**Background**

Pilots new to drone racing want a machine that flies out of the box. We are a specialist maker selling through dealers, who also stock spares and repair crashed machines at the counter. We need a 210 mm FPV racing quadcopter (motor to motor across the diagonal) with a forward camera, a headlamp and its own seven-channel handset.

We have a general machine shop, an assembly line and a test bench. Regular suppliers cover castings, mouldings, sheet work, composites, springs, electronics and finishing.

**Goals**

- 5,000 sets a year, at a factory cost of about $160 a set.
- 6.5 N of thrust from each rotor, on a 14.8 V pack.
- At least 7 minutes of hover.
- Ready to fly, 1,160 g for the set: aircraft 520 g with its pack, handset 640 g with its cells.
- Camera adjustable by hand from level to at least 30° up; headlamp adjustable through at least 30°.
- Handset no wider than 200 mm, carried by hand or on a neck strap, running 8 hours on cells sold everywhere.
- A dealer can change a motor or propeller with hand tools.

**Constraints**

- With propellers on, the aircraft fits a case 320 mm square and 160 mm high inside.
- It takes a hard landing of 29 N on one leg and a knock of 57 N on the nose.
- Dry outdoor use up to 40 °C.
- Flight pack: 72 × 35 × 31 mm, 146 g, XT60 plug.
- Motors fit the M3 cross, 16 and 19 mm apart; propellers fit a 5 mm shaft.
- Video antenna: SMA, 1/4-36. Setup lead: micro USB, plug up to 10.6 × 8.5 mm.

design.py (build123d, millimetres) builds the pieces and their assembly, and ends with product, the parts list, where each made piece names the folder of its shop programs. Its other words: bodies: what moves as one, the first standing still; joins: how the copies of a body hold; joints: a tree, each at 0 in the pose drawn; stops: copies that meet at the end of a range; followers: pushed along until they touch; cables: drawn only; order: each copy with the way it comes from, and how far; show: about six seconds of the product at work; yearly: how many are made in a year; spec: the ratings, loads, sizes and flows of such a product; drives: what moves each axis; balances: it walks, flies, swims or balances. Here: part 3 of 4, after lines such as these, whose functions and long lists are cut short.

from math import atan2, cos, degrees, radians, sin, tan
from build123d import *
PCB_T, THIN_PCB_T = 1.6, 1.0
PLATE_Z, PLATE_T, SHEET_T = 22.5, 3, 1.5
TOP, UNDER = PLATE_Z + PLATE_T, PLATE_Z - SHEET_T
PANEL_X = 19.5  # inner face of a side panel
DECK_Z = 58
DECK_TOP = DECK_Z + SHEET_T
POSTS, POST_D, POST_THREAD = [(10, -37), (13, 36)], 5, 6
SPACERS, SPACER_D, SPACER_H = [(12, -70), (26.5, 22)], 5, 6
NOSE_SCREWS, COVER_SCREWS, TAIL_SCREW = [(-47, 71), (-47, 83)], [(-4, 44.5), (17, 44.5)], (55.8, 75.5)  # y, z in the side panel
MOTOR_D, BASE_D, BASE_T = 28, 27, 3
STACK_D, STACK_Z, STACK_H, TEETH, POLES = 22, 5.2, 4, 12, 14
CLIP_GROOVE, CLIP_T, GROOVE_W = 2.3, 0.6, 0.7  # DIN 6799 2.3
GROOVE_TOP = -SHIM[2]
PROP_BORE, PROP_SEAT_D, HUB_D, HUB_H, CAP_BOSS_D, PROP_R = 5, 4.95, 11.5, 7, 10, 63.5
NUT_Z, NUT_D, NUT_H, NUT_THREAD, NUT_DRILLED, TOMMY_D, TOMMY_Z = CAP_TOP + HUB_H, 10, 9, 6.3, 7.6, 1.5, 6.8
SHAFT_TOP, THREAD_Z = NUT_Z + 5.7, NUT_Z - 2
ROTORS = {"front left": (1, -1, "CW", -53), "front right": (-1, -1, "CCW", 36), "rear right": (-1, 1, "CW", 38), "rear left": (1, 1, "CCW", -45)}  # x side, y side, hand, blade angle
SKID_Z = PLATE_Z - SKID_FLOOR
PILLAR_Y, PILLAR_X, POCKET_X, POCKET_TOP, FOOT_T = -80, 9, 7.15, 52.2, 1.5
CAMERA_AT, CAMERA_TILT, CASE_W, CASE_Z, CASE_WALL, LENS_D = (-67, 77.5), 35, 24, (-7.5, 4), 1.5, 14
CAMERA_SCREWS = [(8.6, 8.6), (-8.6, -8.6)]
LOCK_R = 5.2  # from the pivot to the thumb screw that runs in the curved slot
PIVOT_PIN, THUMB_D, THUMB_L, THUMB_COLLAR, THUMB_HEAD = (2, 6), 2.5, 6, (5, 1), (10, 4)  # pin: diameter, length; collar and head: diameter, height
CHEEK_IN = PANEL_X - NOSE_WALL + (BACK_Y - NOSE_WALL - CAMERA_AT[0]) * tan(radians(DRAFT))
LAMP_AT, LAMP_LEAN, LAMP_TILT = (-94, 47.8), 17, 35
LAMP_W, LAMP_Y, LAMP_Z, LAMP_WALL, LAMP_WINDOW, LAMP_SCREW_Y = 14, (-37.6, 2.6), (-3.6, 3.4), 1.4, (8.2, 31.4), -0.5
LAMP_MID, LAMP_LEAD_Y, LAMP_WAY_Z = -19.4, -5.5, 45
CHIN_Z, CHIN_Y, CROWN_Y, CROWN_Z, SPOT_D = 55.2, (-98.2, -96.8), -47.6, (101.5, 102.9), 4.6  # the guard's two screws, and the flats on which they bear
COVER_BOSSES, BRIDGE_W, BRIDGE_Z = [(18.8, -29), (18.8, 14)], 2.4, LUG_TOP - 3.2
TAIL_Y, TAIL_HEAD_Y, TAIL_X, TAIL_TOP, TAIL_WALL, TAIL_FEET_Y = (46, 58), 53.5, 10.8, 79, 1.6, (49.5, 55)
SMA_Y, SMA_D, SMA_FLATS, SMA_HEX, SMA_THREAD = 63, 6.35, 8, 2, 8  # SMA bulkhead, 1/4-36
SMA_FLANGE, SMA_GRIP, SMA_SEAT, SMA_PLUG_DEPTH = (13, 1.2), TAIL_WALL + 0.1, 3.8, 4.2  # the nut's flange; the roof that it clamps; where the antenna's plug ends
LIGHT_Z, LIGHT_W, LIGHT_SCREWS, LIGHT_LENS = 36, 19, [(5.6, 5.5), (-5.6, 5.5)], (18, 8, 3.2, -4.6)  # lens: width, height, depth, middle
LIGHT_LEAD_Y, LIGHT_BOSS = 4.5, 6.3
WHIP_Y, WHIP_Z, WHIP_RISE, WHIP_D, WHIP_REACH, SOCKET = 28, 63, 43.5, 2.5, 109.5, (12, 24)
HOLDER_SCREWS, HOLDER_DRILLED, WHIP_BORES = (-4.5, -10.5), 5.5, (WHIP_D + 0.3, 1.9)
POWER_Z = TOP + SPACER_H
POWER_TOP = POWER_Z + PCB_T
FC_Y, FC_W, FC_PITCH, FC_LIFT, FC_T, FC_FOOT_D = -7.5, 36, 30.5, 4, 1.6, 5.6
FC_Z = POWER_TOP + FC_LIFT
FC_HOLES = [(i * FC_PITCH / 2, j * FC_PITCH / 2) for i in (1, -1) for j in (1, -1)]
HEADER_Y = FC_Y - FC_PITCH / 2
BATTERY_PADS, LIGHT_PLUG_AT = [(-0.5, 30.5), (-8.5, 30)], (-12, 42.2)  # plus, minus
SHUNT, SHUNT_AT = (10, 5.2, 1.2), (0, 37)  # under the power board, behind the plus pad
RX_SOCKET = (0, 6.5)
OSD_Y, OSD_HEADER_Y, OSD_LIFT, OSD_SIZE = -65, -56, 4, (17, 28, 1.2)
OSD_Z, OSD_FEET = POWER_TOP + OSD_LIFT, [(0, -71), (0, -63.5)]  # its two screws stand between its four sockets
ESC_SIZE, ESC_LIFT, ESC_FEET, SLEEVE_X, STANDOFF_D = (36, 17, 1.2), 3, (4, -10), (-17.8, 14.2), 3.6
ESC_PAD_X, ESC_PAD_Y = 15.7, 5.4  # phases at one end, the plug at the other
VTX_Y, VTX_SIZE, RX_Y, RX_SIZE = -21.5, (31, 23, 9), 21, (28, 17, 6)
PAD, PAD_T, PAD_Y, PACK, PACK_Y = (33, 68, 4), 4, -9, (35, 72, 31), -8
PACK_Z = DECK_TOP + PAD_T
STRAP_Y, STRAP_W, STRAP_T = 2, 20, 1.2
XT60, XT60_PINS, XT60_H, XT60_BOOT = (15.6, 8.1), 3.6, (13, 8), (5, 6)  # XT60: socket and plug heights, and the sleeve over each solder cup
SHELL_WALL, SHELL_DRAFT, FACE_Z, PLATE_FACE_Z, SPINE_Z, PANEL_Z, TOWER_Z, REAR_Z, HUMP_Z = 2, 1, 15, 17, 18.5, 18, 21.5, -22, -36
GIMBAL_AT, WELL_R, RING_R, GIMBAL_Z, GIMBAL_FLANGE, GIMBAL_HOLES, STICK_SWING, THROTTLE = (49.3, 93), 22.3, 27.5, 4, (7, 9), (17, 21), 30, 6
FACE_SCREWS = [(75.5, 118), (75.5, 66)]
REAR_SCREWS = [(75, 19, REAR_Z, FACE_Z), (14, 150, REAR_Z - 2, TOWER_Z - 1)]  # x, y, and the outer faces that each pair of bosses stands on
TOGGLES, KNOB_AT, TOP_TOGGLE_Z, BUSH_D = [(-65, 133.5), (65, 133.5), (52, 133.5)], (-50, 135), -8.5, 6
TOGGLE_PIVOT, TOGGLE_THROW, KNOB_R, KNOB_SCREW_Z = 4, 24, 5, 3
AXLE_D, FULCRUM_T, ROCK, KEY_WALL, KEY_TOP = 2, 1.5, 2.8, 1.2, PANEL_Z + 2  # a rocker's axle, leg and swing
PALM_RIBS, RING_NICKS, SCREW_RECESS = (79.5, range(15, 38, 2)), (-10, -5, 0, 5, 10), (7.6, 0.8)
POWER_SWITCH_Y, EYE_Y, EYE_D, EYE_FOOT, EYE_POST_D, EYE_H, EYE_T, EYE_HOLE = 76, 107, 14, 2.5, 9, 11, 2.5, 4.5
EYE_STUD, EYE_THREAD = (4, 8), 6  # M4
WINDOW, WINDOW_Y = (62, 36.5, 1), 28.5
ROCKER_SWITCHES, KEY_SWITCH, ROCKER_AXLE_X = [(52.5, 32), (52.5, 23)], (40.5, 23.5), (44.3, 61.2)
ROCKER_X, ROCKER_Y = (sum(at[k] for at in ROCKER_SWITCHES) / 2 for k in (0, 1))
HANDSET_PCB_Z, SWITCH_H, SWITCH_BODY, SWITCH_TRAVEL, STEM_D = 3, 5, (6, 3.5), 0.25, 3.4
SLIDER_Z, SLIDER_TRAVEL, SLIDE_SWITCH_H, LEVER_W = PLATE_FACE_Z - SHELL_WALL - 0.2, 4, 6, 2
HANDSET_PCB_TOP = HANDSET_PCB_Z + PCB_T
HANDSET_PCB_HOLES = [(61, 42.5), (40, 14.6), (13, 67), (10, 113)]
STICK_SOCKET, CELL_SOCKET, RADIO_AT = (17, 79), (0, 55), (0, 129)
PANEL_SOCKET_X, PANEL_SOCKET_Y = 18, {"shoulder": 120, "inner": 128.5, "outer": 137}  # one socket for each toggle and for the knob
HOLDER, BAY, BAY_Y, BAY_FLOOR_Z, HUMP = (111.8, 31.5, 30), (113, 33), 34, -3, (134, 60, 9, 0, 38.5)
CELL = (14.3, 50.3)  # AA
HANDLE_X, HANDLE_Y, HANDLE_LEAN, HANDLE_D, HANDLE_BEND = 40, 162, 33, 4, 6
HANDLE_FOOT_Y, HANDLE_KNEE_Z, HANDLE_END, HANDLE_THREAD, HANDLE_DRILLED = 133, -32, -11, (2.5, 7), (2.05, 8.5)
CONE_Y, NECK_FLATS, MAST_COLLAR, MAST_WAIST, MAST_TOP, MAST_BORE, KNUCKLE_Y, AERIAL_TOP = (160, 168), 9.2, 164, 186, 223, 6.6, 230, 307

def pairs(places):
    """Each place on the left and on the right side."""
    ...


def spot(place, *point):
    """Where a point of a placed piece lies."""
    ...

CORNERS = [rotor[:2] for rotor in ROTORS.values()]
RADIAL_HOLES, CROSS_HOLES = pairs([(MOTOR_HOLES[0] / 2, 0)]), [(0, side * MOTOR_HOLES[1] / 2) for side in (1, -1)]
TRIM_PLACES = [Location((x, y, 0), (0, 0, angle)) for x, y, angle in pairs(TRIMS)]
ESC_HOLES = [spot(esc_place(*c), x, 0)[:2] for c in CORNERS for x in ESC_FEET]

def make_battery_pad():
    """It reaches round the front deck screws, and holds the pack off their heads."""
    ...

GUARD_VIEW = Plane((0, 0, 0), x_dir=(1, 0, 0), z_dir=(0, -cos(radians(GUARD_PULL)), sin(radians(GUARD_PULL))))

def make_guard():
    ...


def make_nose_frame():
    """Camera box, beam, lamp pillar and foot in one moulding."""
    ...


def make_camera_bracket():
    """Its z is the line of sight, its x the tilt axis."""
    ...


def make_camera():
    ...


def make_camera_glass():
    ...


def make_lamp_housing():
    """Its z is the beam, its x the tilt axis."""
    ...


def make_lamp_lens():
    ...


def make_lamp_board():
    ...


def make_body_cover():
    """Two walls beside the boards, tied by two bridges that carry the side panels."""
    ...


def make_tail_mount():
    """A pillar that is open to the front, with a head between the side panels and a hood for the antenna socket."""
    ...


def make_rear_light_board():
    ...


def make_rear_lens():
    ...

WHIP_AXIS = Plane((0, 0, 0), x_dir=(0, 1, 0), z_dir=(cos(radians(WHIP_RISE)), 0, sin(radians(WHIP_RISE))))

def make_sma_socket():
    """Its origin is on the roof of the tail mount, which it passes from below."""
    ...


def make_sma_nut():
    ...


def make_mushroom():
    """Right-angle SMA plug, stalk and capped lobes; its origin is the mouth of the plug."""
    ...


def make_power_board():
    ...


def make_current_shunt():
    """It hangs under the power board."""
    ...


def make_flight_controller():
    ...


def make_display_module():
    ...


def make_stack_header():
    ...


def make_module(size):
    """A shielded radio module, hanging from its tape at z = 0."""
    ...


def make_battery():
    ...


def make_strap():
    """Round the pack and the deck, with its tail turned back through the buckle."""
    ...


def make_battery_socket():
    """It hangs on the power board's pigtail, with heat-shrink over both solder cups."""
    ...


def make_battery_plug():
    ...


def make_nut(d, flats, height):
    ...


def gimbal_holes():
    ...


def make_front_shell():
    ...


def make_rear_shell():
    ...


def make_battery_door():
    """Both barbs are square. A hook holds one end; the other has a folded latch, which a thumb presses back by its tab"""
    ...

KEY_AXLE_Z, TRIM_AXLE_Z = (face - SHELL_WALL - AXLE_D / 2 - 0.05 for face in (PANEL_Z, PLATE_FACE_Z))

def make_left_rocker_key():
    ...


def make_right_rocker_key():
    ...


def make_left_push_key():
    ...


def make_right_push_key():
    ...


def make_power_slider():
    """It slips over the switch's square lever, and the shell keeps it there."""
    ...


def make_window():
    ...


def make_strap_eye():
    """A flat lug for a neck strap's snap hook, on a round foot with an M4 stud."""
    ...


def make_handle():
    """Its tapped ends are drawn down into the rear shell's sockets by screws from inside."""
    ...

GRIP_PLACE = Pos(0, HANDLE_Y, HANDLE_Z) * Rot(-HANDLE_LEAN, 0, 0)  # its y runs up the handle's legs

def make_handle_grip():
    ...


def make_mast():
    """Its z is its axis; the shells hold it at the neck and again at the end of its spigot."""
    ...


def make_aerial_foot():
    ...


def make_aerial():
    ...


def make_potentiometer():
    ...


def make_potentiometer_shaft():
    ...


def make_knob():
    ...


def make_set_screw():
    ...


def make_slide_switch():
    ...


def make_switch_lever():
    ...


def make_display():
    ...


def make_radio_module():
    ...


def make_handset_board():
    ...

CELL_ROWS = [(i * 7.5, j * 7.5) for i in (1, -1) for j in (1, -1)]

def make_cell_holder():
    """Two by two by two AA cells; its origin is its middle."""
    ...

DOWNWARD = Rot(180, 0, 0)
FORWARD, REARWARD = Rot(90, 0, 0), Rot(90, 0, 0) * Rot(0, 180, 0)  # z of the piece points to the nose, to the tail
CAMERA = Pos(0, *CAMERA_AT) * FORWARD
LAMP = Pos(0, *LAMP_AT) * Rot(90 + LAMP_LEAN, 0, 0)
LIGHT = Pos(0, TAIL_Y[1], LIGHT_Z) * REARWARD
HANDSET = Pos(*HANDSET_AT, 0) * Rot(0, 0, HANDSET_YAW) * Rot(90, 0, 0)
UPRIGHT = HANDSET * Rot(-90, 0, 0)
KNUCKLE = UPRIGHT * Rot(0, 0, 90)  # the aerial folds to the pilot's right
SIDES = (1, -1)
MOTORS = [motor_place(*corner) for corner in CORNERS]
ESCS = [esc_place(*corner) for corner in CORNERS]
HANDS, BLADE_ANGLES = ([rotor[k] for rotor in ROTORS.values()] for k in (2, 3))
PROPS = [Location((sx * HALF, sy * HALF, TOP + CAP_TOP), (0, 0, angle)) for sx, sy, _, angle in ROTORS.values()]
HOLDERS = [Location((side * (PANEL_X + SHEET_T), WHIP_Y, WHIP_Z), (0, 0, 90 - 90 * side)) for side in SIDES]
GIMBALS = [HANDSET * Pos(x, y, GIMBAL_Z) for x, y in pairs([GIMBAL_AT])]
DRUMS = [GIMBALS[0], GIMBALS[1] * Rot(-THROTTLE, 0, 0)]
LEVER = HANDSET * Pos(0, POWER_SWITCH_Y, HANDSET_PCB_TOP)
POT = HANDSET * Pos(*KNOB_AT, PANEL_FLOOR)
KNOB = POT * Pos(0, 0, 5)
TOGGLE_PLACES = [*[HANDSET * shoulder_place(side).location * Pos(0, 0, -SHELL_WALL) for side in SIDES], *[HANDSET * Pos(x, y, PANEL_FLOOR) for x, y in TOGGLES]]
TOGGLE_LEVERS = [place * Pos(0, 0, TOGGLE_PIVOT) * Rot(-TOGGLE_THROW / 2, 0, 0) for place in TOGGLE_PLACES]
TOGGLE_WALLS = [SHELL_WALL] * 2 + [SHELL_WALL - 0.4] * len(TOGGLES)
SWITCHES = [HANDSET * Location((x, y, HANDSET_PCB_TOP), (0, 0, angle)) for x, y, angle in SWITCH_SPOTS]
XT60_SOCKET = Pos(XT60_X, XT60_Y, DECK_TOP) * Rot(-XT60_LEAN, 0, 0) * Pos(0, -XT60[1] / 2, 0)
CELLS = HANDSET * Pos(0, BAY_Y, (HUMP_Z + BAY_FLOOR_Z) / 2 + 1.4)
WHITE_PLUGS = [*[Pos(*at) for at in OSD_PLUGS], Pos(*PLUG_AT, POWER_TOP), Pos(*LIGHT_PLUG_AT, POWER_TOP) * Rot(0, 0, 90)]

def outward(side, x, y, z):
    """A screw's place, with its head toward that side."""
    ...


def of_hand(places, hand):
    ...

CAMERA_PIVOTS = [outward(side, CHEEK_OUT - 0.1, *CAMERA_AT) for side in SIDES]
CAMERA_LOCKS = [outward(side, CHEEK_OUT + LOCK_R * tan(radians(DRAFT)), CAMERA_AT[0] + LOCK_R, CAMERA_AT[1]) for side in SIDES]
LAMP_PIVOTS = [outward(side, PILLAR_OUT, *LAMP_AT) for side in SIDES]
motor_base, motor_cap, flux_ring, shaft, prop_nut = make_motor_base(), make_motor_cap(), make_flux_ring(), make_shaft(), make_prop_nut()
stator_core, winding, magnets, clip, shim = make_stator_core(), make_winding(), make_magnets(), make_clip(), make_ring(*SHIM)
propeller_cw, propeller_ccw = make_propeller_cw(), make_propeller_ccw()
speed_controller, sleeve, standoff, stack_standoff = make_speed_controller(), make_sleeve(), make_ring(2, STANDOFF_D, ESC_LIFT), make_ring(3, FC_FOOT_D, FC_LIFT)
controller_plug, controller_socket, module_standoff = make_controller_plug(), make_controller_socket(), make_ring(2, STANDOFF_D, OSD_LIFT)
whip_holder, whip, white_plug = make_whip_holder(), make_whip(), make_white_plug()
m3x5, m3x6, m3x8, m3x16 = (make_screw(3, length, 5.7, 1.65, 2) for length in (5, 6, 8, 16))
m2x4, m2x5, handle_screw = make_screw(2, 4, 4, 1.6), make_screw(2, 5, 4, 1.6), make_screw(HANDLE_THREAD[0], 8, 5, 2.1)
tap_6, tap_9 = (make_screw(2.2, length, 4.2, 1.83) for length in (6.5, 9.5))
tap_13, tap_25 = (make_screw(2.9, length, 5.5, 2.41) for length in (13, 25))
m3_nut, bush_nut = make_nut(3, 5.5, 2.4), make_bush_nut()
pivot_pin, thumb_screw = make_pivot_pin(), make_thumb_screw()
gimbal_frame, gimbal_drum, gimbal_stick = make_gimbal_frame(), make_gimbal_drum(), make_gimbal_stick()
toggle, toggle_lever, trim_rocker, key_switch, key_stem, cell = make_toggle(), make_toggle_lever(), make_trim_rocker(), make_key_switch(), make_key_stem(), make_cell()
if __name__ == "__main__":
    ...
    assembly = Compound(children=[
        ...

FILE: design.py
        *[motor * Pos(0, 0, GROOVE_TOP - CLIP_T) * clip for motor in MOTORS],  # Shaft clip
        *[place * propeller_cw for place in of_hand(PROPS, "CW")],  # Propeller CW
        *[place * propeller_ccw for place in of_hand(PROPS, "CCW")],  # Propeller CCW
        *[place * Pos(0, 0, HUB_H) * prop_nut for place in of_hand(PROPS, "CW")],  # Prop nut CW
        *[place * Pos(0, 0, HUB_H) * prop_nut for place in of_hand(PROPS, "CCW")],  # Prop nut CCW
        *[motor * Pos(x, y, -PLATE_T) * DOWNWARD * m3x6 for motor in MOTORS for x, y in RADIAL_HOLES],  # Motor screw
        *[motor * Pos(x, y, SKID_Z - TOP) * DOWNWARD * m3x8 for motor in MOTORS for x, y in CROSS_HOLES],  # Skid screw
        *[esc * speed_controller for esc in ESCS],  # Speed controller
        *[esc * sleeve for esc in ESCS],  # Controller sleeve
        *[esc * controller_plug for esc in ESCS],  # Controller plug
        *[esc * controller_socket for esc in ESCS],  # Controller socket
        *[Pos(x, y, TOP) * standoff for x, y in ESC_HOLES],  # Controller standoff
        *[Pos(x, y, PLATE_Z) * DOWNWARD * m2x5 for x, y in ESC_HOLES],  # Controller screw
        Pos(0, 0, POWER_Z) * make_power_board(),  # Power board-1
        Pos(*SHUNT_AT, POWER_Z) * make_current_shunt(),  # Current shunt-1
        Pos(0, FC_Y, FC_Z) * make_flight_controller(),  # Flight controller-1
        *[Pos(x, FC_Y + y, POWER_TOP) * stack_standoff for x, y in FC_HOLES],  # Stack standoff
        *[Pos(x, FC_Y + y, FC_Z + FC_T) * m3x5 for x, y in FC_HOLES],  # Stack screw
        Pos(0, HEADER_Y, POWER_TOP) * make_stack_header(),  # Stack header-1
        Pos(0, OSD_Y, OSD_Z) * make_display_module(),  # Display module-1
        *[Pos(x, y, POWER_TOP) * module_standoff for x, y in OSD_FEET],  # Module standoff
        *[Pos(x, y, OSD_Z + OSD_SIZE[2]) * m2x4 for x, y in OSD_FEET],  # Module screw
        *[place * white_plug for place in WHITE_PLUGS],  # White plug
        *[Pos(x, y, UNDER - FOOT_T * (y < 0)) * DOWNWARD * m3x16 for x, y in pairs(SPACERS)],  # Frame screw
        *[Pos(x, y, POWER_TOP) * Rot(0, 0, 30) * m3_nut for x, y in pairs(SPACERS)],  # Frame nut
        *[Pos(x, y, UNDER) * DOWNWARD * m3x8 for x, y in pairs(POSTS)],  # Post screw
        *[Pos(x, y, DECK_TOP) * m3x6 for x, y in pairs(POSTS)],  # Deck screw
        make_body_cover(),  # Body cover-1
        *[Pos(x, y, UNDER) * DOWNWARD * tap_9 for x, y in pairs(COVER_BOSSES)],  # Cover screw
        make_nose_frame(),  # Nose frame-1
        make_guard(),  # Guard-1
        *[place * tap_6 for place in (Pos(0, CHIN_Y[0], CHIN_Z) * FORWARD, Pos(0, CROWN_Y, CROWN_Z[1]))],  # Guard screw
        CAMERA * make_camera_bracket(),  # Camera bracket-1
        CAMERA * make_camera(),  # Camera-1
        CAMERA * make_camera_glass(),  # Camera glass-1
        *[CAMERA * Pos(x, y, CASE_Z[0] - PCB_T) * DOWNWARD * tap_6 for x, y in CAMERA_SCREWS],  # Camera screw
        *[place * pivot_pin for place in CAMERA_PIVOTS],  # Camera pivot pin
        *[place * thumb_screw for place in CAMERA_LOCKS],  # Thumb screw
        LAMP * make_lamp_housing(),  # Lamp housing-1
        LAMP * make_lamp_lens(),  # Lamp lens-1
        LAMP * Pos(0, 0, LAMP_Z[0] - THIN_PCB_T) * make_lamp_board(),  # Lamp board-1
        LAMP * Pos(0, LAMP_SCREW_Y, LAMP_Z[0] - THIN_PCB_T) * DOWNWARD * tap_6,  # Lamp screw-1
        *[place * tap_6 for place in LAMP_PIVOTS],  # Lamp pivot screw
        make_tail_mount(),  # Tail mount-1
        *[Pos(0, y, PLATE_Z) * DOWNWARD * tap_9 for y in TAIL_FEET_Y],  # Tail screw
        LIGHT * make_rear_light_board(),  # Rear light board-1
        LIGHT * Pos(0, LIGHT_LENS[3], THIN_PCB_T) * make_rear_lens(),  # Rear lens-1
        *[LIGHT * Pos(x, y, THIN_PCB_T) * tap_6 for x, y in LIGHT_SCREWS],  # Rear light screw
        *[outward(side, PANEL_X + SHEET_T, *at) * tap_6 for side in SIDES for at in (*NOSE_SCREWS, *COVER_SCREWS, TAIL_SCREW)],  # Panel screw
        *[place * whip_holder for place in HOLDERS],  # Whip holder
        *[place * whip for place in HOLDERS],  # Whip antenna
        *[outward(-side, -PANEL_X, WHIP_Y, WHIP_Z + z) * tap_6 for side in SIDES for z in HOLDER_SCREWS],  # Holder screw
        Pos(0, SMA_Y, TAIL_TOP) * make_sma_socket(),  # Antenna socket-1
        Pos(0, SMA_Y, TAIL_TOP) * make_sma_nut(),  # Antenna nut-1
        Pos(0, SMA_Y, TAIL_TOP + SMA_SEAT) * make_mushroom(),  # Mushroom antenna-1
        Pos(0, VTX_Y, DECK_Z) * make_module(VTX_SIZE),  # Video transmitter-1
        Pos(0, RX_Y, DECK_Z) * make_module(RX_SIZE),  # Receiver-1
        Pos(0, PAD_Y, DECK_TOP) * make_battery_pad(),  # Battery pad-1
        Pos(0, PACK_Y, PACK_Z) * make_battery(),  # Battery-1
        Pos(0, STRAP_Y, 0) * make_strap(),  # Battery strap-1
        XT60_SOCKET * make_battery_socket(),  # Battery socket-1
        XT60_SOCKET * Pos(0, 0, XT60_H[0]) * make_battery_plug(),  # Battery plug-1
        HANDSET * make_front_shell(),  # Front shell-1
        HANDSET * make_rear_shell(),  # Rear shell-1
        *[HANDSET * Pos(x, y, PLATE_FACE_Z - SCREW_RECESS[1]) * tap_25 for x, y in pairs(FACE_SCREWS)],  # Face screw
        *[HANDSET * Pos(x, y, -SHELL_WALL) * DOWNWARD * tap_13 for x, y, *_ in pairs(REAR_SCREWS)],  # Rear screw
        HANDSET * Pos(0, BAY_Y, HUMP_Z) * make_battery_door(),  # Battery door-1
        CELLS * make_cell_holder(),  # Cell holder-1
        *[CELLS * Pos(way * x, y, z) * Rot(0, 90 * way, 0) * cell for y, z in CELL_ROWS for way in [1 if y * z > 0 else -1] for x in (-CELL[1], 0)],  # Cell
        HANDSET * make_right_rocker_key(),  # Right rocker key-1
        HANDSET * make_left_rocker_key(),  # Left rocker key-1
        HANDSET * make_right_push_key(),  # Right push key-1
        HANDSET * make_left_push_key(),  # Left push key-1
        *[HANDSET * place * trim_rocker for place in TRIM_PLACES],  # Trim rocker
        HANDSET * Pos(0, POWER_SWITCH_Y, 0) * make_power_slider(),  # Power slider-1
        HANDSET * Pos(0, WINDOW_Y, PANEL_Z - WINDOW[2]) * make_window(),  # Window-1
        HANDSET * Pos(0, EYE_Y, SPINE_Z) * make_strap_eye(),  # Strap eye-1
        HANDSET * Pos(0, EYE_Y, PLATE_FACE_Z - SHELL_WALL) * DOWNWARD * make_nut(EYE_STUD[0], 7, 3.2),  # Eye nut-1
        HANDSET * Pos(0, 0, HANDSET_PCB_Z) * make_handset_board(),  # Handset board-1
        *[HANDSET * Pos(x, y, HANDSET_PCB_Z) * DOWNWARD * tap_6 for x, y in pairs(HANDSET_PCB_HOLES)],  # Board screw
        *[place * key_switch for place in SWITCHES],  # Key switch
        *[place * key_stem for place in SWITCHES],  # Key stem
        HANDSET * Pos(0, POWER_SWITCH_Y + SLIDER_TRAVEL / 2, HANDSET_PCB_TOP) * make_slide_switch(),  # Power switch-1
        LEVER * make_switch_lever(),  # Switch lever-1
        HANDSET * Pos(0, WINDOW_Y, HANDSET_PCB_TOP) * make_display(),  # Display-1
        HANDSET * Pos(*RADIO_AT, HANDSET_PCB_Z) * make_radio_module(),  # Radio module-1
        *[place * gimbal_frame for place in GIMBALS],  # Gimbal frame
        *[place * gimbal_drum for place in DRUMS],  # Gimbal drum
        *[place * gimbal_stick for place in DRUMS],  # Gimbal stick
        *[HANDSET * Pos(x, y, GIMBAL_FLANGE[0]) * DOWNWARD * tap_6 for x, y in gimbal_holes()],  # Gimbal screw
        *[place * toggle for place in TOGGLE_PLACES[:-1]],  # Toggle
        *[place * toggle_lever for place in TOGGLE_LEVERS[:-1]],  # Toggle lever
        TOGGLE_PLACES[-1] * toggle,  # Mode switch-1
        TOGGLE_LEVERS[-1] * toggle_lever,  # Mode switch lever-1
        POT * make_potentiometer(),  # Potentiometer-1
        POT * make_potentiometer_shaft(),  # Potentiometer shaft-1
        *[place * Pos(0, 0, wall) * bush_nut for place, wall in [*zip(TOGGLE_PLACES, TOGGLE_WALLS), (POT, TOGGLE_WALLS[-1])]],  # Bush nut
        KNOB * make_knob(),  # Knob-1
        KNOB * Pos(0, -KNOB_R, KNOB_SCREW_Z) * FORWARD * make_set_screw(),  # Knob screw-1
        HANDSET * make_handle(),  # Handle-1
        HANDSET * GRIP_PLACE * make_handle_grip(),  # Handle grip-1
        *[HANDSET * Pos(x, y, HANDLE_END + SHELL_WALL) * handle_screw for x, y in pairs([(HANDLE_X, HANDLE_FOOT_Y)])],  # Handle screw
        UPRIGHT * make_mast(),  # Antenna mast-1
        KNUCKLE * make_aerial_foot(),  # Aerial foot-1
        KNUCKLE * make_aerial(),  # Aerial-1
    ])


# ---------------------------------------------------------------- product
def made(folder, material, finish, **more):
    return {"folder": folder, "material": material, "finish": finish, **more}


def bought(name, finish, material, grams, **more):
    return {"bought": name, "finish": finish, "material": material, "grams": grams, **more}


def screw(name, finish="blackened steel"):
    return {"bought": name, "finish": finish}


def thread(male, d, pitch, start, end, **more):
    return [{"male": male, "d": d, "pitch": pitch, "from": [0, 0, start], "to": [0, 0, end], **more}]


def copies(name, *numbers):
    """Copies by their numbers; one number alone means all up to it."""
    return [f"{name}-{n}" for n in (numbers if len(numbers) > 1 else range(1, numbers[0] + 1))]


def plain(copy):
    """A copy's name, for its body and its joint."""
    return copy.lower().replace("-", " ")


def way(place, *direction):
    return [a - b for a, b in zip(spot(place, *direction), spot(place, 0, 0, 0))]


def put(names, source=None, travel=40, **more):
    return {"put": [names] if isinstance(names, str) else names, **({"from": list(source), "travel": travel} if source else {}), **more}


def handed(name, n):
    """The shaft, propeller or nut of rotor n."""
    return f"{name} {HANDS[n - 1]}-{HANDS[:n].count(HANDS[n - 1])}"


BLACK, CASE, ANODISED = "#161616 plastic", "#1e1e20 plastic", "#141414 anodised"
FRAME_SHEET, NYLON, ALUMINIUM = "aluminium 7075-T6", "PA6-GF30", "aluminium 6061-T6"
STATOR = "wound stator 2204, 12 teeth, 2500 rpm/V, 14.8 V 20 A"
GIMBAL = "two-axis stick gimbal with 5k potentiometers, centring springs and throttle drag"
BOARD_CAMERA = "board camera 700 TVL 120 degrees, 12 V 70 mA"
POTENTIOMETER = "potentiometer 9 mm 5k, 300 degrees"
TOGGLE = "miniature toggle switch 28 V 3 A with snap action"
MODE_SWITCH = "miniature toggle switch on-off-on, 28 V 3 A with snap action"
TACTILE = "tactile switch 6 x 6 x 5 with four gull-wing legs and a return spring, 12 V 50 mA"
SLIDE_SWITCH = "slide switch 30 V 0.5 A with detents"
AERIAL = "hinged dipole antenna 2.4 GHz with friction knuckle"
pieces = {
    # The plates conduct, and only pads without a net are fixed to them; their edges are tumbled round for the leads and the strap before anodising.
    "Main plate": made("main_plate", FRAME_SHEET, ANODISED), "Lower plate": made("lower_plate", FRAME_SHEET, ANODISED),
    "Deck": made("deck", FRAME_SHEET, ANODISED), "Side panel": made("side_panel", FRAME_SHEET, ANODISED),
    "Post": made("post", ALUMINIUM, ANODISED, threads=thread(False, 3, 0.5, 0, POST_THREAD) + thread(False, 3, 0.5, DECK_Z - TOP, DECK_Z - TOP - POST_THREAD)),
    "Brass spacer": made("brass_spacer", "brass C360", "brass"),
    "Skid": made("skid", "PA6", BLACK),
    "Motor base": made("motor_base", ALUMINIUM, ANODISED),
    "Motor cap": made("motor_cap", ALUMINIUM, "aluminium"),
    "Flux ring": made("flux_ring", "mild steel S235", "blackened steel"),
    "Shaft CW": made("shaft_cw", "stainless steel 420", "stainless steel", threads=thread(True, 5, 0.8, THREAD_Z, SHAFT_TOP, left=True)),
    "Shaft CCW": made("shaft_ccw", "stainless steel 420", "stainless steel", threads=thread(True, 5, 0.8, THREAD_Z, SHAFT_TOP)),
    "Prop nut CW": made("prop_nut_cw", ALUMINIUM, ANODISED, threads=thread(False, 5, 0.8, 0, NUT_THREAD, left=True)),
    "Prop nut CCW": made("prop_nut_ccw", ALUMINIUM, ANODISED, threads=thread(False, 5, 0.8, 0, NUT_THREAD)),
    "Propeller CW": made("propeller_cw", NYLON, "#303032 plastic"), "Propeller CCW": made("propeller_ccw", NYLON, "#303032 plastic"),
    "Stator core": bought(STATOR, "dark grey steel", "steel", 4.6), "Stator winding": bought(STATOR, "copper", "copper", 4.2),
    "Rotor magnets": bought("rotor magnet set, 14 poles N48, for a 2204 motor", "nickel", "steel", 4.2),
    "Bearing outer ring": {"bought": "BEARING 683"}, "Bearing inner ring": {"bought": "BEARING 683"}, "Shaft clip": {"bought": "DIN6799 2.3"},
    "Thrust shim": bought("shim washer 3 x 4.2 x 0.3", "brass", "brass", 0.02),
    "Speed controller": made("speed_controller", "FR4", "black"), "Power board": made("power_board", "FR4", "black"),
    "Flight controller": made("flight_controller", "FR4", "black"), "Lamp board": made("lamp_board", "FR4", "white"),
    "Rear light board": made("rear_light_board", "FR4", "black"), "Handset board": made("handset_board", "FR4", "green"),
    "Controller sleeve": bought("adhesive-lined heat-shrink sleeve 32 long", "#55565a plastic", "PVC", 0.4, flexible=True),
    "Controller standoff": bought("solder standoff M2 x 3", "blackened steel", "steel", 0.15, threads=thread(False, 2, 0.4, 0, ESC_LIFT)),
    "Controller plug": bought("keyed right-angle board plug, three slotted 2 mm pins, 25 A", BLACK, "PA6", 0.7),
    "Controller socket": bought("keyed right-angle board socket for three 2 mm pins, 25 A", BLACK, "PA6", 0.9),
    "Module standoff": bought("solder standoff M2 x 4", "tin", "steel", 0.2, threads=thread(False, 2, 0.4, 0, OSD_LIFT)),
    "Frame nut": bought("tinned solder nut M3", "tin", "steel", 0.35, threads=thread(False, 3, 0.5, 0, 2.4)),
    "Stack standoff": bought("solder standoff M3 x 4", "tin", "steel", 0.55, threads=thread(False, 3, 0.5, 0, FC_LIFT)),
    "Stack header": bought("board-to-board header and socket, 10 poles at 2 mm, 2 A", BLACK, "PA6", 0.6),
    "Current shunt": bought("current shunt 0.25 milliohm 5 W, 10 x 5.2", "copper", "copper", 0.5),
    "Radio module": bought("radio module 2.4 GHz, 3.3 V 60 mA", "steel", "FR4", 3),
    "Display module": bought("on-screen display module 5 V 60 mA", "#14301f plastic", "FR4", 3),
    "White plug": bought("JST GH socket with keyed plug, 4 poles 1 A", "white plastic", "PA6", 0.3),
    "Video transmitter": bought("video transmitter 5.8 GHz 8 channels, 12 V 220 mA", "#8b8d90 paint", "FR4", 12),
    "Receiver": bought("diversity receiver 2.4 GHz 7 channels, 5 V 50 mA", "#14301f plastic", "FR4", 4),
    "Body cover": made("body_cover", NYLON, CASE), "Nose frame": made("nose_frame", NYLON, BLACK), "Tail mount": made("tail_mount", NYLON, BLACK),
    "Guard": made("guard", "PC", "gloss black plastic"), "Camera bracket": made("camera_bracket", "PA6", BLACK, threads=[
        {"male": False, "d": THUMB_D, "pitch": 0.45, "from": [side * CHEEK_IN, 0, -LOCK_R], "to": [side * 12, 0, -LOCK_R]} for side in SIDES]),
    "Camera pivot pin": bought("dowel pin 2 x 6", "steel", "steel", 0.15),
    "Thumb screw": bought("knurled thumb screw M2.5 x 6 with a 10 mm head", "aluminium", "aluminium", 0.9, threads=thread(True, THUMB_D, 0.45, -THUMB_L, 0)),
    "Camera": bought(BOARD_CAMERA, BLACK, "PC", 9), "Camera glass": bought(BOARD_CAMERA, "#1a1d33 glass", "glass", 0.5),
    "Lamp housing": made("lamp_housing", "PC", "white plastic"), "Lamp lens": made("lamp_lens", "PC", "#55585c plastic"),
    "Rear lens": made("rear_lens", "PC", "#e0b060 plastic"), "Whip holder": made("whip_holder", "PA6", BLACK),
    # The receiver's coax is pushed up each tube from inside, bare end first, so that its plug passes no hole.
    "Whip antenna": bought("whip antenna 2.4 GHz, coax in a capped 2.5 tube", BLACK, "PA6", 1),
    "Antenna socket": bought("SMA bulkhead socket with pigtail", "gold", "brass", 2.5, threads=thread(True, SMA_D, 0.706, -SMA_GRIP, SMA_THREAD)),
    "Antenna nut": bought("SMA flange nut 1/4-36", "gold", "brass", 1.3, threads=thread(False, SMA_D, 0.706, 0, SMA_FLANGE[1] + SMA_HEX)),
    "Mushroom antenna": bought("mushroom antenna 5.8 GHz with SMA plug", BLACK, "ABS", 9.5, threads=thread(False, SMA_D, 0.706, 0, SMA_PLUG_DEPTH)),
    "Battery pad": made("battery_pad", "foam", "black foam"),
    # A flight pack has no protection chip, since a cut-out would drop the aircraft: the buzzer warns of low volts, and the pack is charged off the aircraft through its balance plug.
    "Battery": bought("LiPo battery pack 4S 14.8 V 1300 mAh 40C, 80C for 10 s, with balance lead", "#2b2b2d plastic", "PVC", 146),
    "Battery strap": bought("hook-and-loop strap 20 x 250 with buckle", "black fabric", "fabric", 3.5, flexible=True),
    "Battery socket": bought("XT60 cable socket with sleeved cups, 60 A, 100 A for 10 s", "#e6ad1c plastic", "PA6", 4), "Battery plug": bought("XT60 plug 60 A, 100 A for 10 s", "#e6ad1c plastic", "PA6", 3.5),
    # Every metric screw and nut on the aircraft goes in with thread lock, which is no piece here; only the thumb screws go in dry, and the bracket's nylon threads grip them
    "Motor screw": screw("ISO7380 M3x6"), "Skid screw": screw("ISO7380 M3x8"), "Controller screw": screw("ISO7045 M2x5"),
    "Stack screw": screw("ISO7380 M3x5"), "Frame screw": screw("ISO7380 M3x16", "stainless steel"),
    "Post screw": screw("ISO7380 M3x8"), "Deck screw": screw("ISO7380 M3x6"), "Module screw": screw("ISO7045 M2x4"),
    **{f"{name} screw": screw("TAPPING 2.2x6.5") for name in ("Guard", "Camera", "Lamp", "Lamp pivot", "Rear light", "Panel", "Holder", "Board", "Gimbal")},
    "Cover screw": screw("TAPPING 2.2x9.5"), "Tail screw": screw("TAPPING 2.2x9.5"),
    "Front shell": made("front_shell", "ABS", CASE), "Rear shell": made("rear_shell", "ABS", CASE), "Battery door": made("battery_door", "ABS", CASE),
    "Left rocker key": made("left_rocker_key", "ABS", BLACK), "Right rocker key": made("right_rocker_key", "ABS", BLACK),
    "Left push key": made("left_push_key", "ABS", BLACK), "Right push key": made("right_push_key", "ABS", BLACK),
    "Trim rocker": made("trim_rocker", "ABS", BLACK), "Power slider": made("power_slider", "ABS", BLACK),
    "Window": made("window", "PC", "clear"), "Antenna mast": made("antenna_mast", "ABS", BLACK),
    "Strap eye": made("strap_eye", ALUMINIUM, "aluminium", threads=thread(True, EYE_STUD[0], 0.7, -EYE_STUD[1], EYE_THREAD - EYE_STUD[1])),
    "Handle": made("handle", "stainless steel 304", "stainless steel", threads=[
        {"male": False, "d": HANDLE_THREAD[0], "pitch": 0.45, "from": [x, y, HANDLE_END], "to": [x, y, HANDLE_END - HANDLE_THREAD[1]]} for x, y in pairs([(HANDLE_X, HANDLE_FOOT_Y)])]),
    "Handle grip": made("handle_grip", "TPE", "black rubber"),
    "Face screw": screw("TAPPING 2.9x25", "stainless steel"), "Rear screw": screw("TAPPING 2.9x13"), "Eye nut": screw("ISO4032 M4"), "Handle screw": screw("ISO7045 M2.5x8"),
    "Cell holder": bought("holder for 8 AA cells with spring contacts, lead and JST PH plug", BLACK, "PP", 22), "Cell": {"bought": "CELL AA", "grams": 23},
    "Key switch": bought(TACTILE, BLACK, "PA6", 0.22), "Key stem": bought(TACTILE, BLACK, "PA6", 0.03),
    "Power switch": bought(SLIDE_SWITCH, "steel", "steel", 1.3), "Switch lever": bought(SLIDE_SWITCH, BLACK, "PA6", 0.2),
    "Display": bought("LCD module with backlight, 3.3 V 20 mA", "#8d908e plastic", "glass", 22),
    "Gimbal frame": bought(GIMBAL, CASE, "PA6", 24), "Gimbal drum": bought(GIMBAL, BLACK, "acetal", 9), "Gimbal stick": bought(GIMBAL, "aluminium", "aluminium", 4),
    "Toggle": bought(TOGGLE, "chrome", "brass", 3.3, threads=thread(True, BUSH_D, 0.75, 0, 6)), "Toggle lever": bought(TOGGLE, "chrome", "brass", 0.7),
    "Mode switch": bought(MODE_SWITCH, "chrome", "brass", 3.3, threads=thread(True, BUSH_D, 0.75, 0, 6)), "Mode switch lever": bought(MODE_SWITCH, "chrome", "brass", 0.7),
    "Potentiometer": bought(POTENTIOMETER, "steel", "steel", 3, threads=thread(True, BUSH_D, 0.75, 0, 4.6)), "Potentiometer shaft": bought(POTENTIOMETER, "steel", "steel", 1),
    "Bush nut": bought("slotted round panel nut M6 x 0.75", "chrome", "brass", 0.4, threads=thread(False, BUSH_D, 0.75, 0, 1.8)),
    "Knob": bought("knob 10 mm for a 4 mm shaft", "aluminium", "aluminium", 1.5, threads=[{"male": False, "d": 3, "pitch": 0.5, "from": [0, -KNOB_R, KNOB_SCREW_Z], "to": [0, -2, KNOB_SCREW_Z]}]),
    "Knob screw": screw("ISO4026 M3x3"),
    "Aerial foot": bought(AERIAL, BLACK, "PC", 3), "Aerial": bought(AERIAL, BLACK, "TPE", 5),
}

ROTOR_NUMBERS = range(1, 5)
TOGGLE_COPIES = [*[(f"toggle {n}", f"Toggle-{n}", f"Toggle lever-{n}") for n in range(1, len(TOGGLE_PLACES))], ("flight mode", "Mode switch-1", "Mode switch lever-1")]
ROCKER_KEYS, PUSH_KEYS, TRIM_ROCKERS, STEMS = ["Right rocker key-1", "Left rocker key-1"], ["Right push key-1", "Left push key-1"], copies("Trim rocker", 4), copies("Key stem", len(SWITCHES))
PRESSERS = [*ROCKER_KEYS * 2, *PUSH_KEYS, *[name for name in TRIM_ROCKERS for _ in SIDES]]  # what presses each stem
# Only the radio joins the handset to the aircraft; its fixed pieces count with the airframe
bodies = {"airframe": ["Main plate-1"]}
for n, name in zip(ROTOR_NUMBERS, ROTORS):
    bodies[f"{name} rotor"] = [f"Motor cap-{n}", f"Flux ring-{n}", f"Rotor magnets-{n}", f"Thrust shim-{n}", f"Shaft clip-{n}", *copies("Bearing inner ring", n, n + 4), *[handed(part, n) for part in ("Shaft", "Propeller", "Prop nut")]]
bodies["camera"] = ["Camera bracket-1", "Camera-1", "Camera glass-1", *copies("Camera screw", 2), *copies("Camera pivot pin", 2), *copies("Thumb screw", 2)]

bodies["lamp"] = ["Lamp housing-1", "Lamp lens-1", "Lamp board-1", "Lamp screw-1", *copies("Lamp pivot screw", 2)]
bodies.update({"right drum": ["Gimbal drum-1"], "right stick": ["Gimbal stick-1"], "left drum": ["Gimbal drum-2"], "left stick": ["Gimbal stick-2"], "aerial": ["Aerial-1"], "slider": ["Power slider-1", "Switch lever-1"],
               "knob": ["Potentiometer shaft-1", "Knob-1", "Knob screw-1"], **{f"{name} lever": [lever] for name, _, lever in TOGGLE_COPIES}})
bodies.update({plain(name): [name] for name in (*ROCKER_KEYS, *PUSH_KEYS, *TRIM_ROCKERS, *STEMS)})


def joint(name, on, moves, place, axis, kind="hinge", **more):
    return {"name": name, "type": kind, "on": on, "moves": moves, "at": spot(place, 0, 0, 0), "axis": way(place, *axis), **more}


joints = [
    *[joint(name, "airframe", f"{name} rotor", motor * Pos(0, 0, STACK_Z), (0, 0, 1)) for name, motor in zip(ROTORS, MOTORS)],
    # The thumb screws clamp the cheeks on the bracket, and the lamp's side screws clamp the pillar on the lamp; they are eased a quarter turn to set the angle.
    joint("camera tilt", "airframe", "camera", CAMERA, (-1, 0, 0), range=[0, CAMERA_TILT], holds_by=["Camera bracket-1", "Nose frame-1"]),
    joint("lamp tilt", "airframe", "lamp", LAMP, (-1, 0, 0), range=[0, LAMP_TILT], holds_by=["Lamp housing-1", "Nose frame-1"]),
    # Only the throttle stays where it is put; the gimbals' own springs bring pitch, roll and yaw back to the middle
    joint("pitch stick", "airframe", "right drum", DRUMS[0], (-1, 0, 0), range=[-STICK_SWING, STICK_SWING], holds_by=["Gimbal drum-1", "Gimbal frame-1"]),
    joint("roll stick", "right drum", "right stick", DRUMS[0], (0, 1, 0), range=[-STICK_SWING, STICK_SWING], holds_by=["Gimbal stick-1", "Gimbal drum-1"]),
    joint("throttle stick", "airframe", "left drum", DRUMS[1], (-1, 0, 0), range=[-STICK_SWING - THROTTLE, STICK_SWING - THROTTLE], holds_by=["Gimbal drum-2", "Gimbal frame-2"]),
    joint("yaw stick", "left drum", "left stick", DRUMS[1], (0, 1, 0), range=[-STICK_SWING, STICK_SWING], holds_by=["Gimbal stick-2", "Gimbal drum-2"]),
    joint("aerial fold", "airframe", "aerial", KNUCKLE * Pos(0, 0, KNUCKLE_Y), (1, 0, 0), range=[0, 90], holds_by=["Aerial-1", "Aerial foot-1"]),
    joint("power switch", "airframe", "slider", LEVER, (0, 1, 0), "slide", range=[0, SLIDER_TRAVEL], holds_by=["Switch lever-1", "Power switch-1"]),
    joint("channel 7 knob", "airframe", "knob", POT, (0, 0, 1), range=[-150, 150], holds_by=["Potentiometer shaft-1", "Potentiometer-1"]),
    *[joint(name, "airframe", f"{name} lever", place, (1, 0, 0), range=[0, TOGGLE_THROW], holds_by=[lever, case]) for (name, case, lever), place in zip(TOGGLE_COPIES, TOGGLE_LEVERS)],
    *[joint(plain(name), "airframe", plain(name), HANDSET * Pos(side * ROCKER_X, ROCKER_Y, KEY_AXLE_Z), (1, 0, 0), range=[-ROCK, ROCK], holds_by="hand") for name, side in zip(ROCKER_KEYS, SIDES)],
    *[joint(plain(name), "airframe", plain(name), HANDSET * Pos(side * KEY_SWITCH[0], KEY_SWITCH[1], PANEL_Z), (0, 0, -1), "slide", range=[0, SWITCH_TRAVEL], holds_by="hand") for name, side in zip(PUSH_KEYS, SIDES)],
    *[joint(plain(name), "airframe", plain(name), HANDSET * place * Pos(0, 0, TRIM_AXLE_Z), (0, 1, 0), range=[-ROCK, ROCK], holds_by="hand") for name, place in zip(TRIM_ROCKERS, TRIM_PLACES)],
    *[joint(plain(name), "airframe", plain(name), place * Pos(0, 0, SWITCH_BODY[1]), (0, 0, -1), "slide", range=[0, SWITCH_TRAVEL]) for name, place in zip(STEMS, SWITCHES)],
]

ON_POWER_BOARD = [*copies("Stack standoff", 4), *copies("Module standoff", 2), *copies("Frame nut", 4), *copies("White plug", 5, 6), "Stack header-1"]
UNDER_POWER_BOARD = [*copies("Brass spacer", 4), *copies("Controller socket", 4), "Current shunt-1"]
joins = [
    *[join for n in ROTOR_NUMBERS for join in (
        [f"Stator core-{n}", f"Motor base-{n}", "glue"], [f"Flux ring-{n}", f"Motor cap-{n}", "glue"], [f"Rotor magnets-{n}", f"Flux ring-{n}", "glue"],
        [handed("Shaft", n), f"Motor cap-{n}", "press"], [f"Bearing outer ring-{n}", f"Motor base-{n}", "press"], [f"Bearing outer ring-{n + 4}", f"Motor base-{n}", "press"],
        *[[ring, handed("Shaft", n), "press"] for ring in copies("Bearing inner ring", n, n + 4)], [f"Shaft clip-{n}", handed("Shaft", n), "snap"], [f"Controller sleeve-{n}", f"Speed controller-{n}", "glue"],
        [f"Controller standoff-{2 * n - 1}", f"Speed controller-{n}", "solder"], [f"Controller standoff-{2 * n}", f"Speed controller-{n}", "solder"],
        [f"Controller plug-{n}", f"Speed controller-{n}", "solder"], [f"White plug-{n}", "Display module-1", "solder"])],
    *[[name, "Power board-1", "solder"] for name in (*ON_POWER_BOARD, *UNDER_POWER_BOARD, "Display module-1")], ["Camera glass-1", "Camera-1", "glue"],
    *[[name, "Camera bracket-1", "press"] for name in copies("Camera pivot pin", 2)],
    ["Lamp lens-1", "Lamp housing-1", "glue"], ["Rear lens-1", "Rear light board-1", "glue"],
    ["Whip antenna-1", "Whip holder-1", "glue"], ["Whip antenna-2", "Whip holder-2", "glue"],
    ["Video transmitter-1", "Deck-1", "glue"], ["Receiver-1", "Deck-1", "glue"], ["Battery pad-1", "Deck-1", "glue"],
    ["Battery strap-1", "Battery-1", "tie"], ["Battery strap-1", "Deck-1", "tie"], ["Battery plug-1", "Battery socket-1", "press"],
    ["Window-1", "Front shell-1", "glue"], ["Battery door-1", "Rear shell-1", "snap"], ["Handle grip-1", "Handle-1", "overmould"],
    *[[name, "Cell holder-1", "snap"] for name in copies("Cell", 8)],
    ["Aerial foot-1", "Antenna mast-1", "glue"],
    *[[name, "Handset board-1", "solder"] for name in (*copies("Key switch", len(SWITCHES)), "Power switch-1", "Display-1", "Radio module-1")],
]

ABOVE, BELOW, AHEAD, BEHIND, LEFT, RIGHT = (0, 0, 1), (0, 0, -1), (0, -1, 0), (0, 1, 0), (1, 0, 0), (-1, 0, 0)
FACING, BACKING = way(HANDSET, 0, 0, 1), way(HANDSET, 0, 0, -1)


def toggle_steps(n):
    """The leaning lever is led through the panel, and the nut over the lever."""
    place, lever = TOGGLE_PLACES[n - 1], TOGGLE_LEVERS[n - 1]
    return [put(list(TOGGLE_COPIES[n - 1][1:]), path=[way(place, 0, 0, -6.1), way(lever, 0, 0, -16)]), put(f"Bush nut-{n}", path=[way(place, 0, 0, 4.5), way(lever, 0, 0, 20)])]


def arm_steps(n):
    """The motor's leads are soldered to its controller on the bench. The controller slides into its socket, and each is screwed down as it is placed."""
    two = lambda name: copies(name, 2 * n - 1, 2 * n)
    bearing = lambda k: [f"Bearing outer ring-{k}", f"Bearing inner ring-{k}"]
    return [
        {"group": f"bell {n}", "steps": [put(f"Motor cap-{n}"), put(handed("Shaft", n), BELOW), put(f"Flux ring-{n}", BELOW), put(f"Rotor magnets-{n}", BELOW)]},
        # As the bell goes in, a tubular anvil backs the upper inner ring through the empty lower seat. The lower bearing follows, under a punch that bears on both its rings.
        {"group": f"motor {n}", "steps": [
            put(f"Motor base-{n}"), put(bearing(n + 4), ABOVE), put([f"Stator core-{n}", f"Stator winding-{n}"], ABOVE), put(f"@bell {n}", ABOVE),
            put(bearing(n), BELOW), put(f"Thrust shim-{n}", BELOW), put(f"Shaft clip-{n}", way(MOTORS[n - 1], -1, 0, 0), 20)]},
        {"group": f"controller {n}", "steps": [
            put(f"Speed controller-{n}"), put(f"Controller plug-{n}", ABOVE), put(two("Controller standoff"), BELOW), put(f"Controller sleeve-{n}", in_place="threaded")]},
        put(f"@controller {n}", path=[way(ESCS[n - 1], 10, 0, 0), [0, 0, 40]]), put(two("Controller screw"), BELOW),
        put(f"@motor {n}", ABOVE), put(two("Motor screw"), BELOW), put(f"Skid-{n}", BELOW), put(two("Skid screw"), BELOW)]


def panel_steps(n, side):
    return [
        {"group": f"panel {n}", "steps": [
            put(f"Side panel-{n}"), put(f"Whip holder-{n}", side), put(copies("Holder screw", 2 * n - 1, 2 * n), [-c for c in side]), put(f"Whip antenna-{n}", way(HOLDERS[n - 1], *WHIP_AXIS.z_dir))]},
        put(f"@panel {n}", side), put(copies("Panel screw", *range(5 * n - 4, 5 * n + 1)), side)]


order = [
    put("Main plate-1"), put("Lower plate-1", BELOW), *[step for n in (1, 2, 3, 4) for step in (put(f"Post-{n}", ABOVE), put(f"Post screw-{n}", BELOW))],
    # The power board takes its spacers, nuts, sockets and battery pigtail on the bench, and then slides down the four posts as one piece.
    {"group": "stack", "steps": [
        put("Power board-1"), put(ON_POWER_BOARD, ABOVE), put(UNDER_POWER_BOARD, BELOW), put("Display module-1", ABOVE), put(copies("Module screw", 2), ABOVE), put(copies("White plug", 4), ABOVE),
        put("Flight controller-1", ABOVE), put(copies("Stack screw", 4), ABOVE)]},
    put("@stack", ABOVE), put(copies("Frame screw", 3, 4), BELOW), *[step for n in ROTOR_NUMBERS for step in arm_steps(n)],
    {"group": "lamp", "steps": [put("Lamp housing-1"), put("Lamp lens-1", way(LAMP, 0, 0, -1)), put("Lamp board-1", way(LAMP, 0, 0, -1)), put("Lamp screw-1", way(LAMP, 0, 0, -1))]},
    {"group": "camera", "steps": [put("Camera bracket-1"), put(["Camera-1", "Camera glass-1"], BEHIND), put(copies("Camera screw", 2), BEHIND)]},
    {"group": "nose", "steps": [
        put("Nose frame-1"), put("@lamp", AHEAD), put("@camera", AHEAD),
        put(["Camera pivot pin-1", "Lamp pivot screw-1"], LEFT), put(["Camera pivot pin-2", "Lamp pivot screw-2"], RIGHT),
        put("Thumb screw-1", LEFT), put("Thumb screw-2", RIGHT)]},
    put("@nose", AHEAD, 50), put(copies("Frame screw", 1, 2), BELOW), put("Body cover-1", ABOVE, 70), put(copies("Cover screw", 4), BELOW),
    {"group": "tail", "steps": [
        put("Tail mount-1"), put("Antenna socket-1", BELOW), put("Antenna nut-1", ABOVE),
        put("Rear light board-1", BEHIND), put(copies("Rear light screw", 2), BEHIND), put("Rear lens-1", BEHIND)]},
    put("@tail", BEHIND), put(copies("Tail screw", 2), BELOW),
    {"group": "deck", "steps": [put("Deck-1"), put(["Video transmitter-1", "Receiver-1"], BELOW), put("Battery pad-1", ABOVE)]},
    # The battery socket is led up through the deck's window on its pigtail as the deck comes down.
    put("@deck", ABOVE, 60), put(copies("Deck screw", 4), ABOVE), *panel_steps(1, LEFT), *panel_steps(2, RIGHT),
    put("Guard-1", GUARD_VIEW.z_dir, 70), put("Guard screw-1", AHEAD), put("Guard screw-2", ABOVE), put("Mushroom antenna-1", ABOVE),
    put("Battery-1", path=[[0, 8, 0], [0, 0, 60]]), put("Battery strap-1", in_place="threaded"),
    # The XT60 is mated and parted in the hand, above the side panels, and tucked behind the pack.
    {"group": "XT60", "steps": [put("Battery socket-1"), put("Battery plug-1", way(XT60_SOCKET, 0, 0, 1), 10)]}, put("@XT60", path=[[0, -0.6, 0.6], [0, 0, 40]]),
    *[step for n in ROTOR_NUMBERS for step in (put(handed("Propeller", n), ABOVE, 14, turn={"at": spot(PROPS[n - 1], 0, 0, 0), "axis": ABOVE, "angle": (180 - BLADE_ANGLES[n - 1]) % 180 - 90}), put(handed("Prop nut", n), ABOVE, 14))],
    {"group": "handset board", "steps": [put("Handset board-1"), put([*copies("Key switch", len(SWITCHES)), *STEMS, "Power switch-1", "Switch lever-1", "Display-1"], FACING), put("Radio module-1", BACKING), put("Power slider-1", FACING)]},
    {"group": "cells", "steps": [put("Cell holder-1"), *[put(f"Cell-{n}", FACING if CELL_ROWS[(n - 1) // 2][1] > 0 else BACKING) for n in range(1, 9)]]},
    {"group": "grip", "steps": [put("Handle-1"), put("Handle grip-1", in_place="poured")]},
    {"group": "mast", "steps": [put("Antenna mast-1"), put(["Aerial foot-1", "Aerial-1"], ABOVE)]},
    {"group": "rear half", "steps": [
        put("Rear shell-1"), put("@grip", BACKING), put(copies("Handle screw", 2), FACING), *toggle_steps(1), *toggle_steps(2)]},
    {"group": "handset", "steps": [
        put("Front shell-1"), put(["Window-1", "Strap eye-1"], FACING), put("Eye nut-1", BACKING),
        *[step for n in (3, 4, 5) for step in toggle_steps(n)], put(["Potentiometer-1", "Potentiometer shaft-1"], BACKING), put("Bush nut-6", FACING), put("Knob-1", FACING), put("Knob screw-1", BELOW, 6),
        *[put([f"Gimbal frame-{n}", f"Gimbal drum-{n}", f"Gimbal stick-{n}"], BACKING, 70) for n in (1, 2)], put(copies("Gimbal screw", 8), BACKING),
        put(PUSH_KEYS, BACKING), put([*ROCKER_KEYS, *TRIM_ROCKERS], BACKING), put("@handset board", BACKING), put(copies("Board screw", 8), BACKING),
        # The aerial and the shoulder toggles are plugged in while the case is open; the cell holder plugs in through the well of its bay.
        put("@mast", BACKING), put("@rear half", BACKING, 60), put(copies("Face screw", 4), FACING), put(copies("Rear screw", 4), BACKING),
        put("@cells", BACKING, 50), put("Battery door-1", BACKING)]},
    put("@handset", BACKING, 100),
]


def cable(d, finish, points, start, end, place=Location(), first="airframe"):
    """Through the points, leaving along start and arriving along end; only its first point may ride on another body."""
    ways = [start, *[tuple((Vector(b) - Vector(p)).normalized() + (Vector(p) - Vector(a)).normalized()) for a, p, b in zip(points, points[1:], points[2:])], end]
    return {"d": d, "finish": finish, "through": [[first if k == 0 else "airframe", spot(place, *p), way(place, *Vector(w).normalized())] for k, (p, w) in enumerate(zip(points, ways))]}


def harness(finishes, across, points, start, end, place=Location(), first="airframe"):
    """Thin cores side by side, each one step across from the last."""
    shifted = lambda k: [tuple(Vector(p) + Vector(across) * (k - (len(finishes) - 1) / 2)) for p in points]
    return [cable(0.9, finish, shifted(k), start, end, place, first) for k, finish in enumerate(finishes)]


def phase_leads(n):
    """Three 20 AWG leads from speed controller n to its motor."""
    (sx, sy), esc, motor = CORNERS[n - 1], ESCS[n - 1], MOTORS[n - 1]
    leads = []
    for row, finish in zip((1, 0, -1), (RED, LEAD, "blue rubber")):
        pad = spot(motor.inverse() * esc, ESC_PAD_X, row * ESC_PAD_Y, -0.8)
        side = -sx if sy < 0 else row or 1
        notch = Rot(0, 0, 180 - 45 * side)
        across = -1.8 * row if sy < 0 else -0.9 if row else 0.9
        mouth, coil = spot(notch, BASE_D / 2 - 0.5, across, 1.9), spot(notch, 8.4, across, 3.4)
        aim = (Vector(mouth) - Vector(pad)).normalized()
        inward = Vector(way(notch, -1, 0, 0))
        leads.append(cable(1.6, finish, [pad, mouth, coil], tuple(2 * aim - inward), tuple(inward + Vector(0, 0, 0.5)), motor))
        leads[-1]["through"][1][2] = way(motor, *inward)
    return leads


# Rails: 14.8 V from the pack by XT60 and a 14 AWG pigtail to the power board, by plug to each speed controller, and by 20 AWG to its motor's three phases.
# Hover takes 9 A. Full throttle takes 60 to 80 A in flight, and 96 A for the first seconds of a climb on a fresh pack: the pack gives 52 A without end and 104 A for 10 s, the XT60 bears 60 and 100 A, and the boards are laid out for 80 A.
# A 2 A fuse on the power board guards the two converters; the way from the pack to the motors is unfused.
# The pack's plus runs through the shunt under the power board. The shunt's amplifier, on the board, reports by the stack header to the flight controller, which after 10 s allows at most 52 A in all.
# 5 V, 1 A from the power board by the stack header to the flight controller (gyro on board), by its 3-core lead to the receiver, and by header to the display module.
# 12 V, 0.5 A from the power board by the red lead to the display module, which passes it with the video to the camera, the lamp and the video transmitter; by its own plug and lead to the rear light.
# Throttle signals go from the flight controller through the header and the middle pin of each controller's plug. Motor lock, kill switch and failsafe cut these signals; the XT60 cuts the power.
# Handset: 12 V, 0.17 A from eight cells through a 0.5 A fuse and the slide switch to 3.3 V; each gimbal, toggle and the knob has a lead to a keyed socket of its own on the main board.
RED, LEAD = "#d8402c rubber", "black rubber"
TWIN, TRIPLE = (LEAD, "yellow rubber"), (RED, LEAD, "yellow rubber")
PACK_TOP, INTO_PLUG = PACK_Z + PACK[2], way(XT60_SOCKET, 0, 0, -1)
PLUG_ENDS, CUPS = ([spot(XT60_SOCKET, side * XT60_PINS, 0, z) for side in SIDES] for z in (sum(XT60_H), -XT60_BOOT[1]))
PLUG_MOUTHS = [spot(place, 0, 0, 7.4) for place in WHITE_PLUGS]
# Plus and minus of the pigtail: its bow under the deck, and the way that it meets its pad
PIGTAIL_BOWS = [([(16, 24.5, 48), (16, 22, 42.5), (13, 22.5, 38)], (-1.3, 0, -1)), ([(0.5, 32.5, 46.5), (-0.5, 17.5, 41), (-10, 18.5, 37.5)], (1.2, 0.6, -1))]
LAMP_BOW = [(2.5, -76, 51.5), (0, -72.5, 53), (-3.5, -71, 51)]  # the lamp lead's slack for the tilt lies in the channel under the beam
cables = [
    cable(3.6, RED, [(13, 17, PACK_TOP), (9, 34.5, 102.5), (9.5, 52, 111.5), (11.5, 63.5, 102), (9.5, 62.5, 91), PLUG_ENDS[0]], (0, 1, 1), INTO_PLUG),
    cable(3.6, LEAD, [(7, 25, PACK_TOP), (9, 44.5, 101), (7, 62, 104), (-3, 64.5, 98.5), (-4.7, 56.5, 88.5), PLUG_ENDS[1]], (0, 1, 0.6), INTO_PLUG),
    # The pigtail's bow pays out as the socket is drawn up, so that both halves of the XT60 can be gripped above the side panels.
    *[cable(3.4, finish, [cup, *bow, (*pad, POWER_TOP + 0.8)], INTO_PLUG, end) for cup, (bow, end), pad, finish in zip(CUPS, PIGTAIL_BOWS, BATTERY_PADS, (RED, LEAD))],
    *[lead for n in ROTOR_NUMBERS for lead in phase_leads(n)],
    *harness((LEAD, RED), (1, 0, 0), [PLUG_MOUTHS[4], (10, -51, 44.5), (7.7, -60, 49.6), (6.3, -68, 48.9), PLUG_MOUTHS[0]], (-0.3, -0.5, 1), (-0.2, -1, -1)),
    *harness((RED, LEAD), (2, 0, 0), [spot(LAMP, 0, LAMP_LEAD_Y, LAMP_Z[0] - THIN_PCB_T), (0, -81, LAMP_WAY_Z), *LAMP_BOW, PLUG_MOUTHS[1]], way(LAMP, 0, 0, -1), (-0.3, -0.5, -1), first="lamp"),
    *harness(TRIPLE, (1, 0, 0), [spot(CAMERA, 0, -6, CASE_Z[0] - PCB_T - 3), (0, -50, 65), (0, -51.5, 56), (-3, -57.5, 50), PLUG_MOUTHS[3]], (0, 1, -0.5), (-0.3, -1, -0.8), first="camera"),
    *harness(TRIPLE, (1, 0, 0), [PLUG_MOUTHS[2], (3.5, -56, 48), (1.5, -44, 50), (0, VTX_Y - VTX_SIZE[1] / 2 + 1.5, 52)], (0, 1, 0.7), (0, 1, 0)),
    *harness((RED, LEAD, "white rubber"), (1, 0, 0), [(0, RX_Y - RX_SIZE[1] / 2 + 1.5, 53.5), (0, 8, 49), (*RX_SOCKET, FC_Z + FC_T)], (0, -1, 0), (0, 0, -1)),
    *[cable(1.1, LEAD, [spot(holder, *WHIP_AXIS.z_dir * SOCKET[0]), spot(holder, 0.6, 0, 0.57), (side * 16.1, 27.6, 62), (side * 10.3, 31.2, 62.7), (side * 8, 32.6, 59.6), (side * 8.4, 31, 55.2), (side * 9, RX_Y + RX_SIZE[1] / 2 - 1.5, 54)],
            way(holder, *-WHIP_AXIS.z_dir), (0, -1, 0)) for side, holder in zip(SIDES, HOLDERS)],
    cable(1.6, "#b9905f rubber", [(-7, VTX_Y + VTX_SIZE[1] / 2 - 1.5, 51), (-7, 12, 50), (-6, 36, 49.8), (-4, 50.5, 51.5), (-2.5, 54.6, 57.5), (-0.8, 55.6, 67.5), (0, SMA_Y - 1.5, TAIL_TOP - 8)], (0, 1, 0), (0, 1, 0.2)),
    *harness((LEAD, RED), (2, 0, 0), [PLUG_MOUTHS[5], (-8.5, 44, 45.5), (-3, 48.5, 45), (0, 53.5, LIGHT_Z + LIGHT_LEAD_Y + 0.5), (0, TAIL_Y[1], LIGHT_Z + LIGHT_LEAD_Y)], (0, 0, 1), (0, 1, 0)),
    # The cells' lead has a loop of slack, so that the holder lifts out of its bay.
    *harness((RED, LEAD), (0.7, -0.7, 0), [(8, BAY_Y + HOLDER[1] / 2, -7), (8, 54.5, -12), (7.5, 55, -25), (0, 55, -31.5), (-7, 55, -24), (-1.5, 55, -11), (*CELL_SOCKET, HANDSET_PCB_Z)], (0, 1, -0.2), (0, 0, 1), HANDSET),
    *[cable(1.8, LEAD, [(side * (GIMBAL_AT[0] - 19), 82, -7), (side * 20, 80.5, -5.5), (side * STICK_SOCKET[0], STICK_SOCKET[1], HANDSET_PCB_Z)], (-side, 0, -0.3), (0, 0, 1), HANDSET) for side in SIDES],
    *[core for (x, y), z, row, cores in zip([*TOGGLES, KNOB_AT], (0.5, 0.5, 0.5, 6), ("outer", "outer", "inner", "inner"), (TWIN, TWIN, TRIPLE, TRIPLE)) for side in [1 if x > 0 else -1]
      for core in harness(cores, (0, 1, 0), [(x, y, z), (x - 6 * side, PANEL_SOCKET_Y[row], -4.5), (side * 25, PANEL_SOCKET_Y[row], -6.5), (side * PANEL_SOCKET_X, PANEL_SOCKET_Y[row], HANDSET_PCB_Z)], (-0.2 * side, 0, -1), (0, 0, 1), HANDSET)],
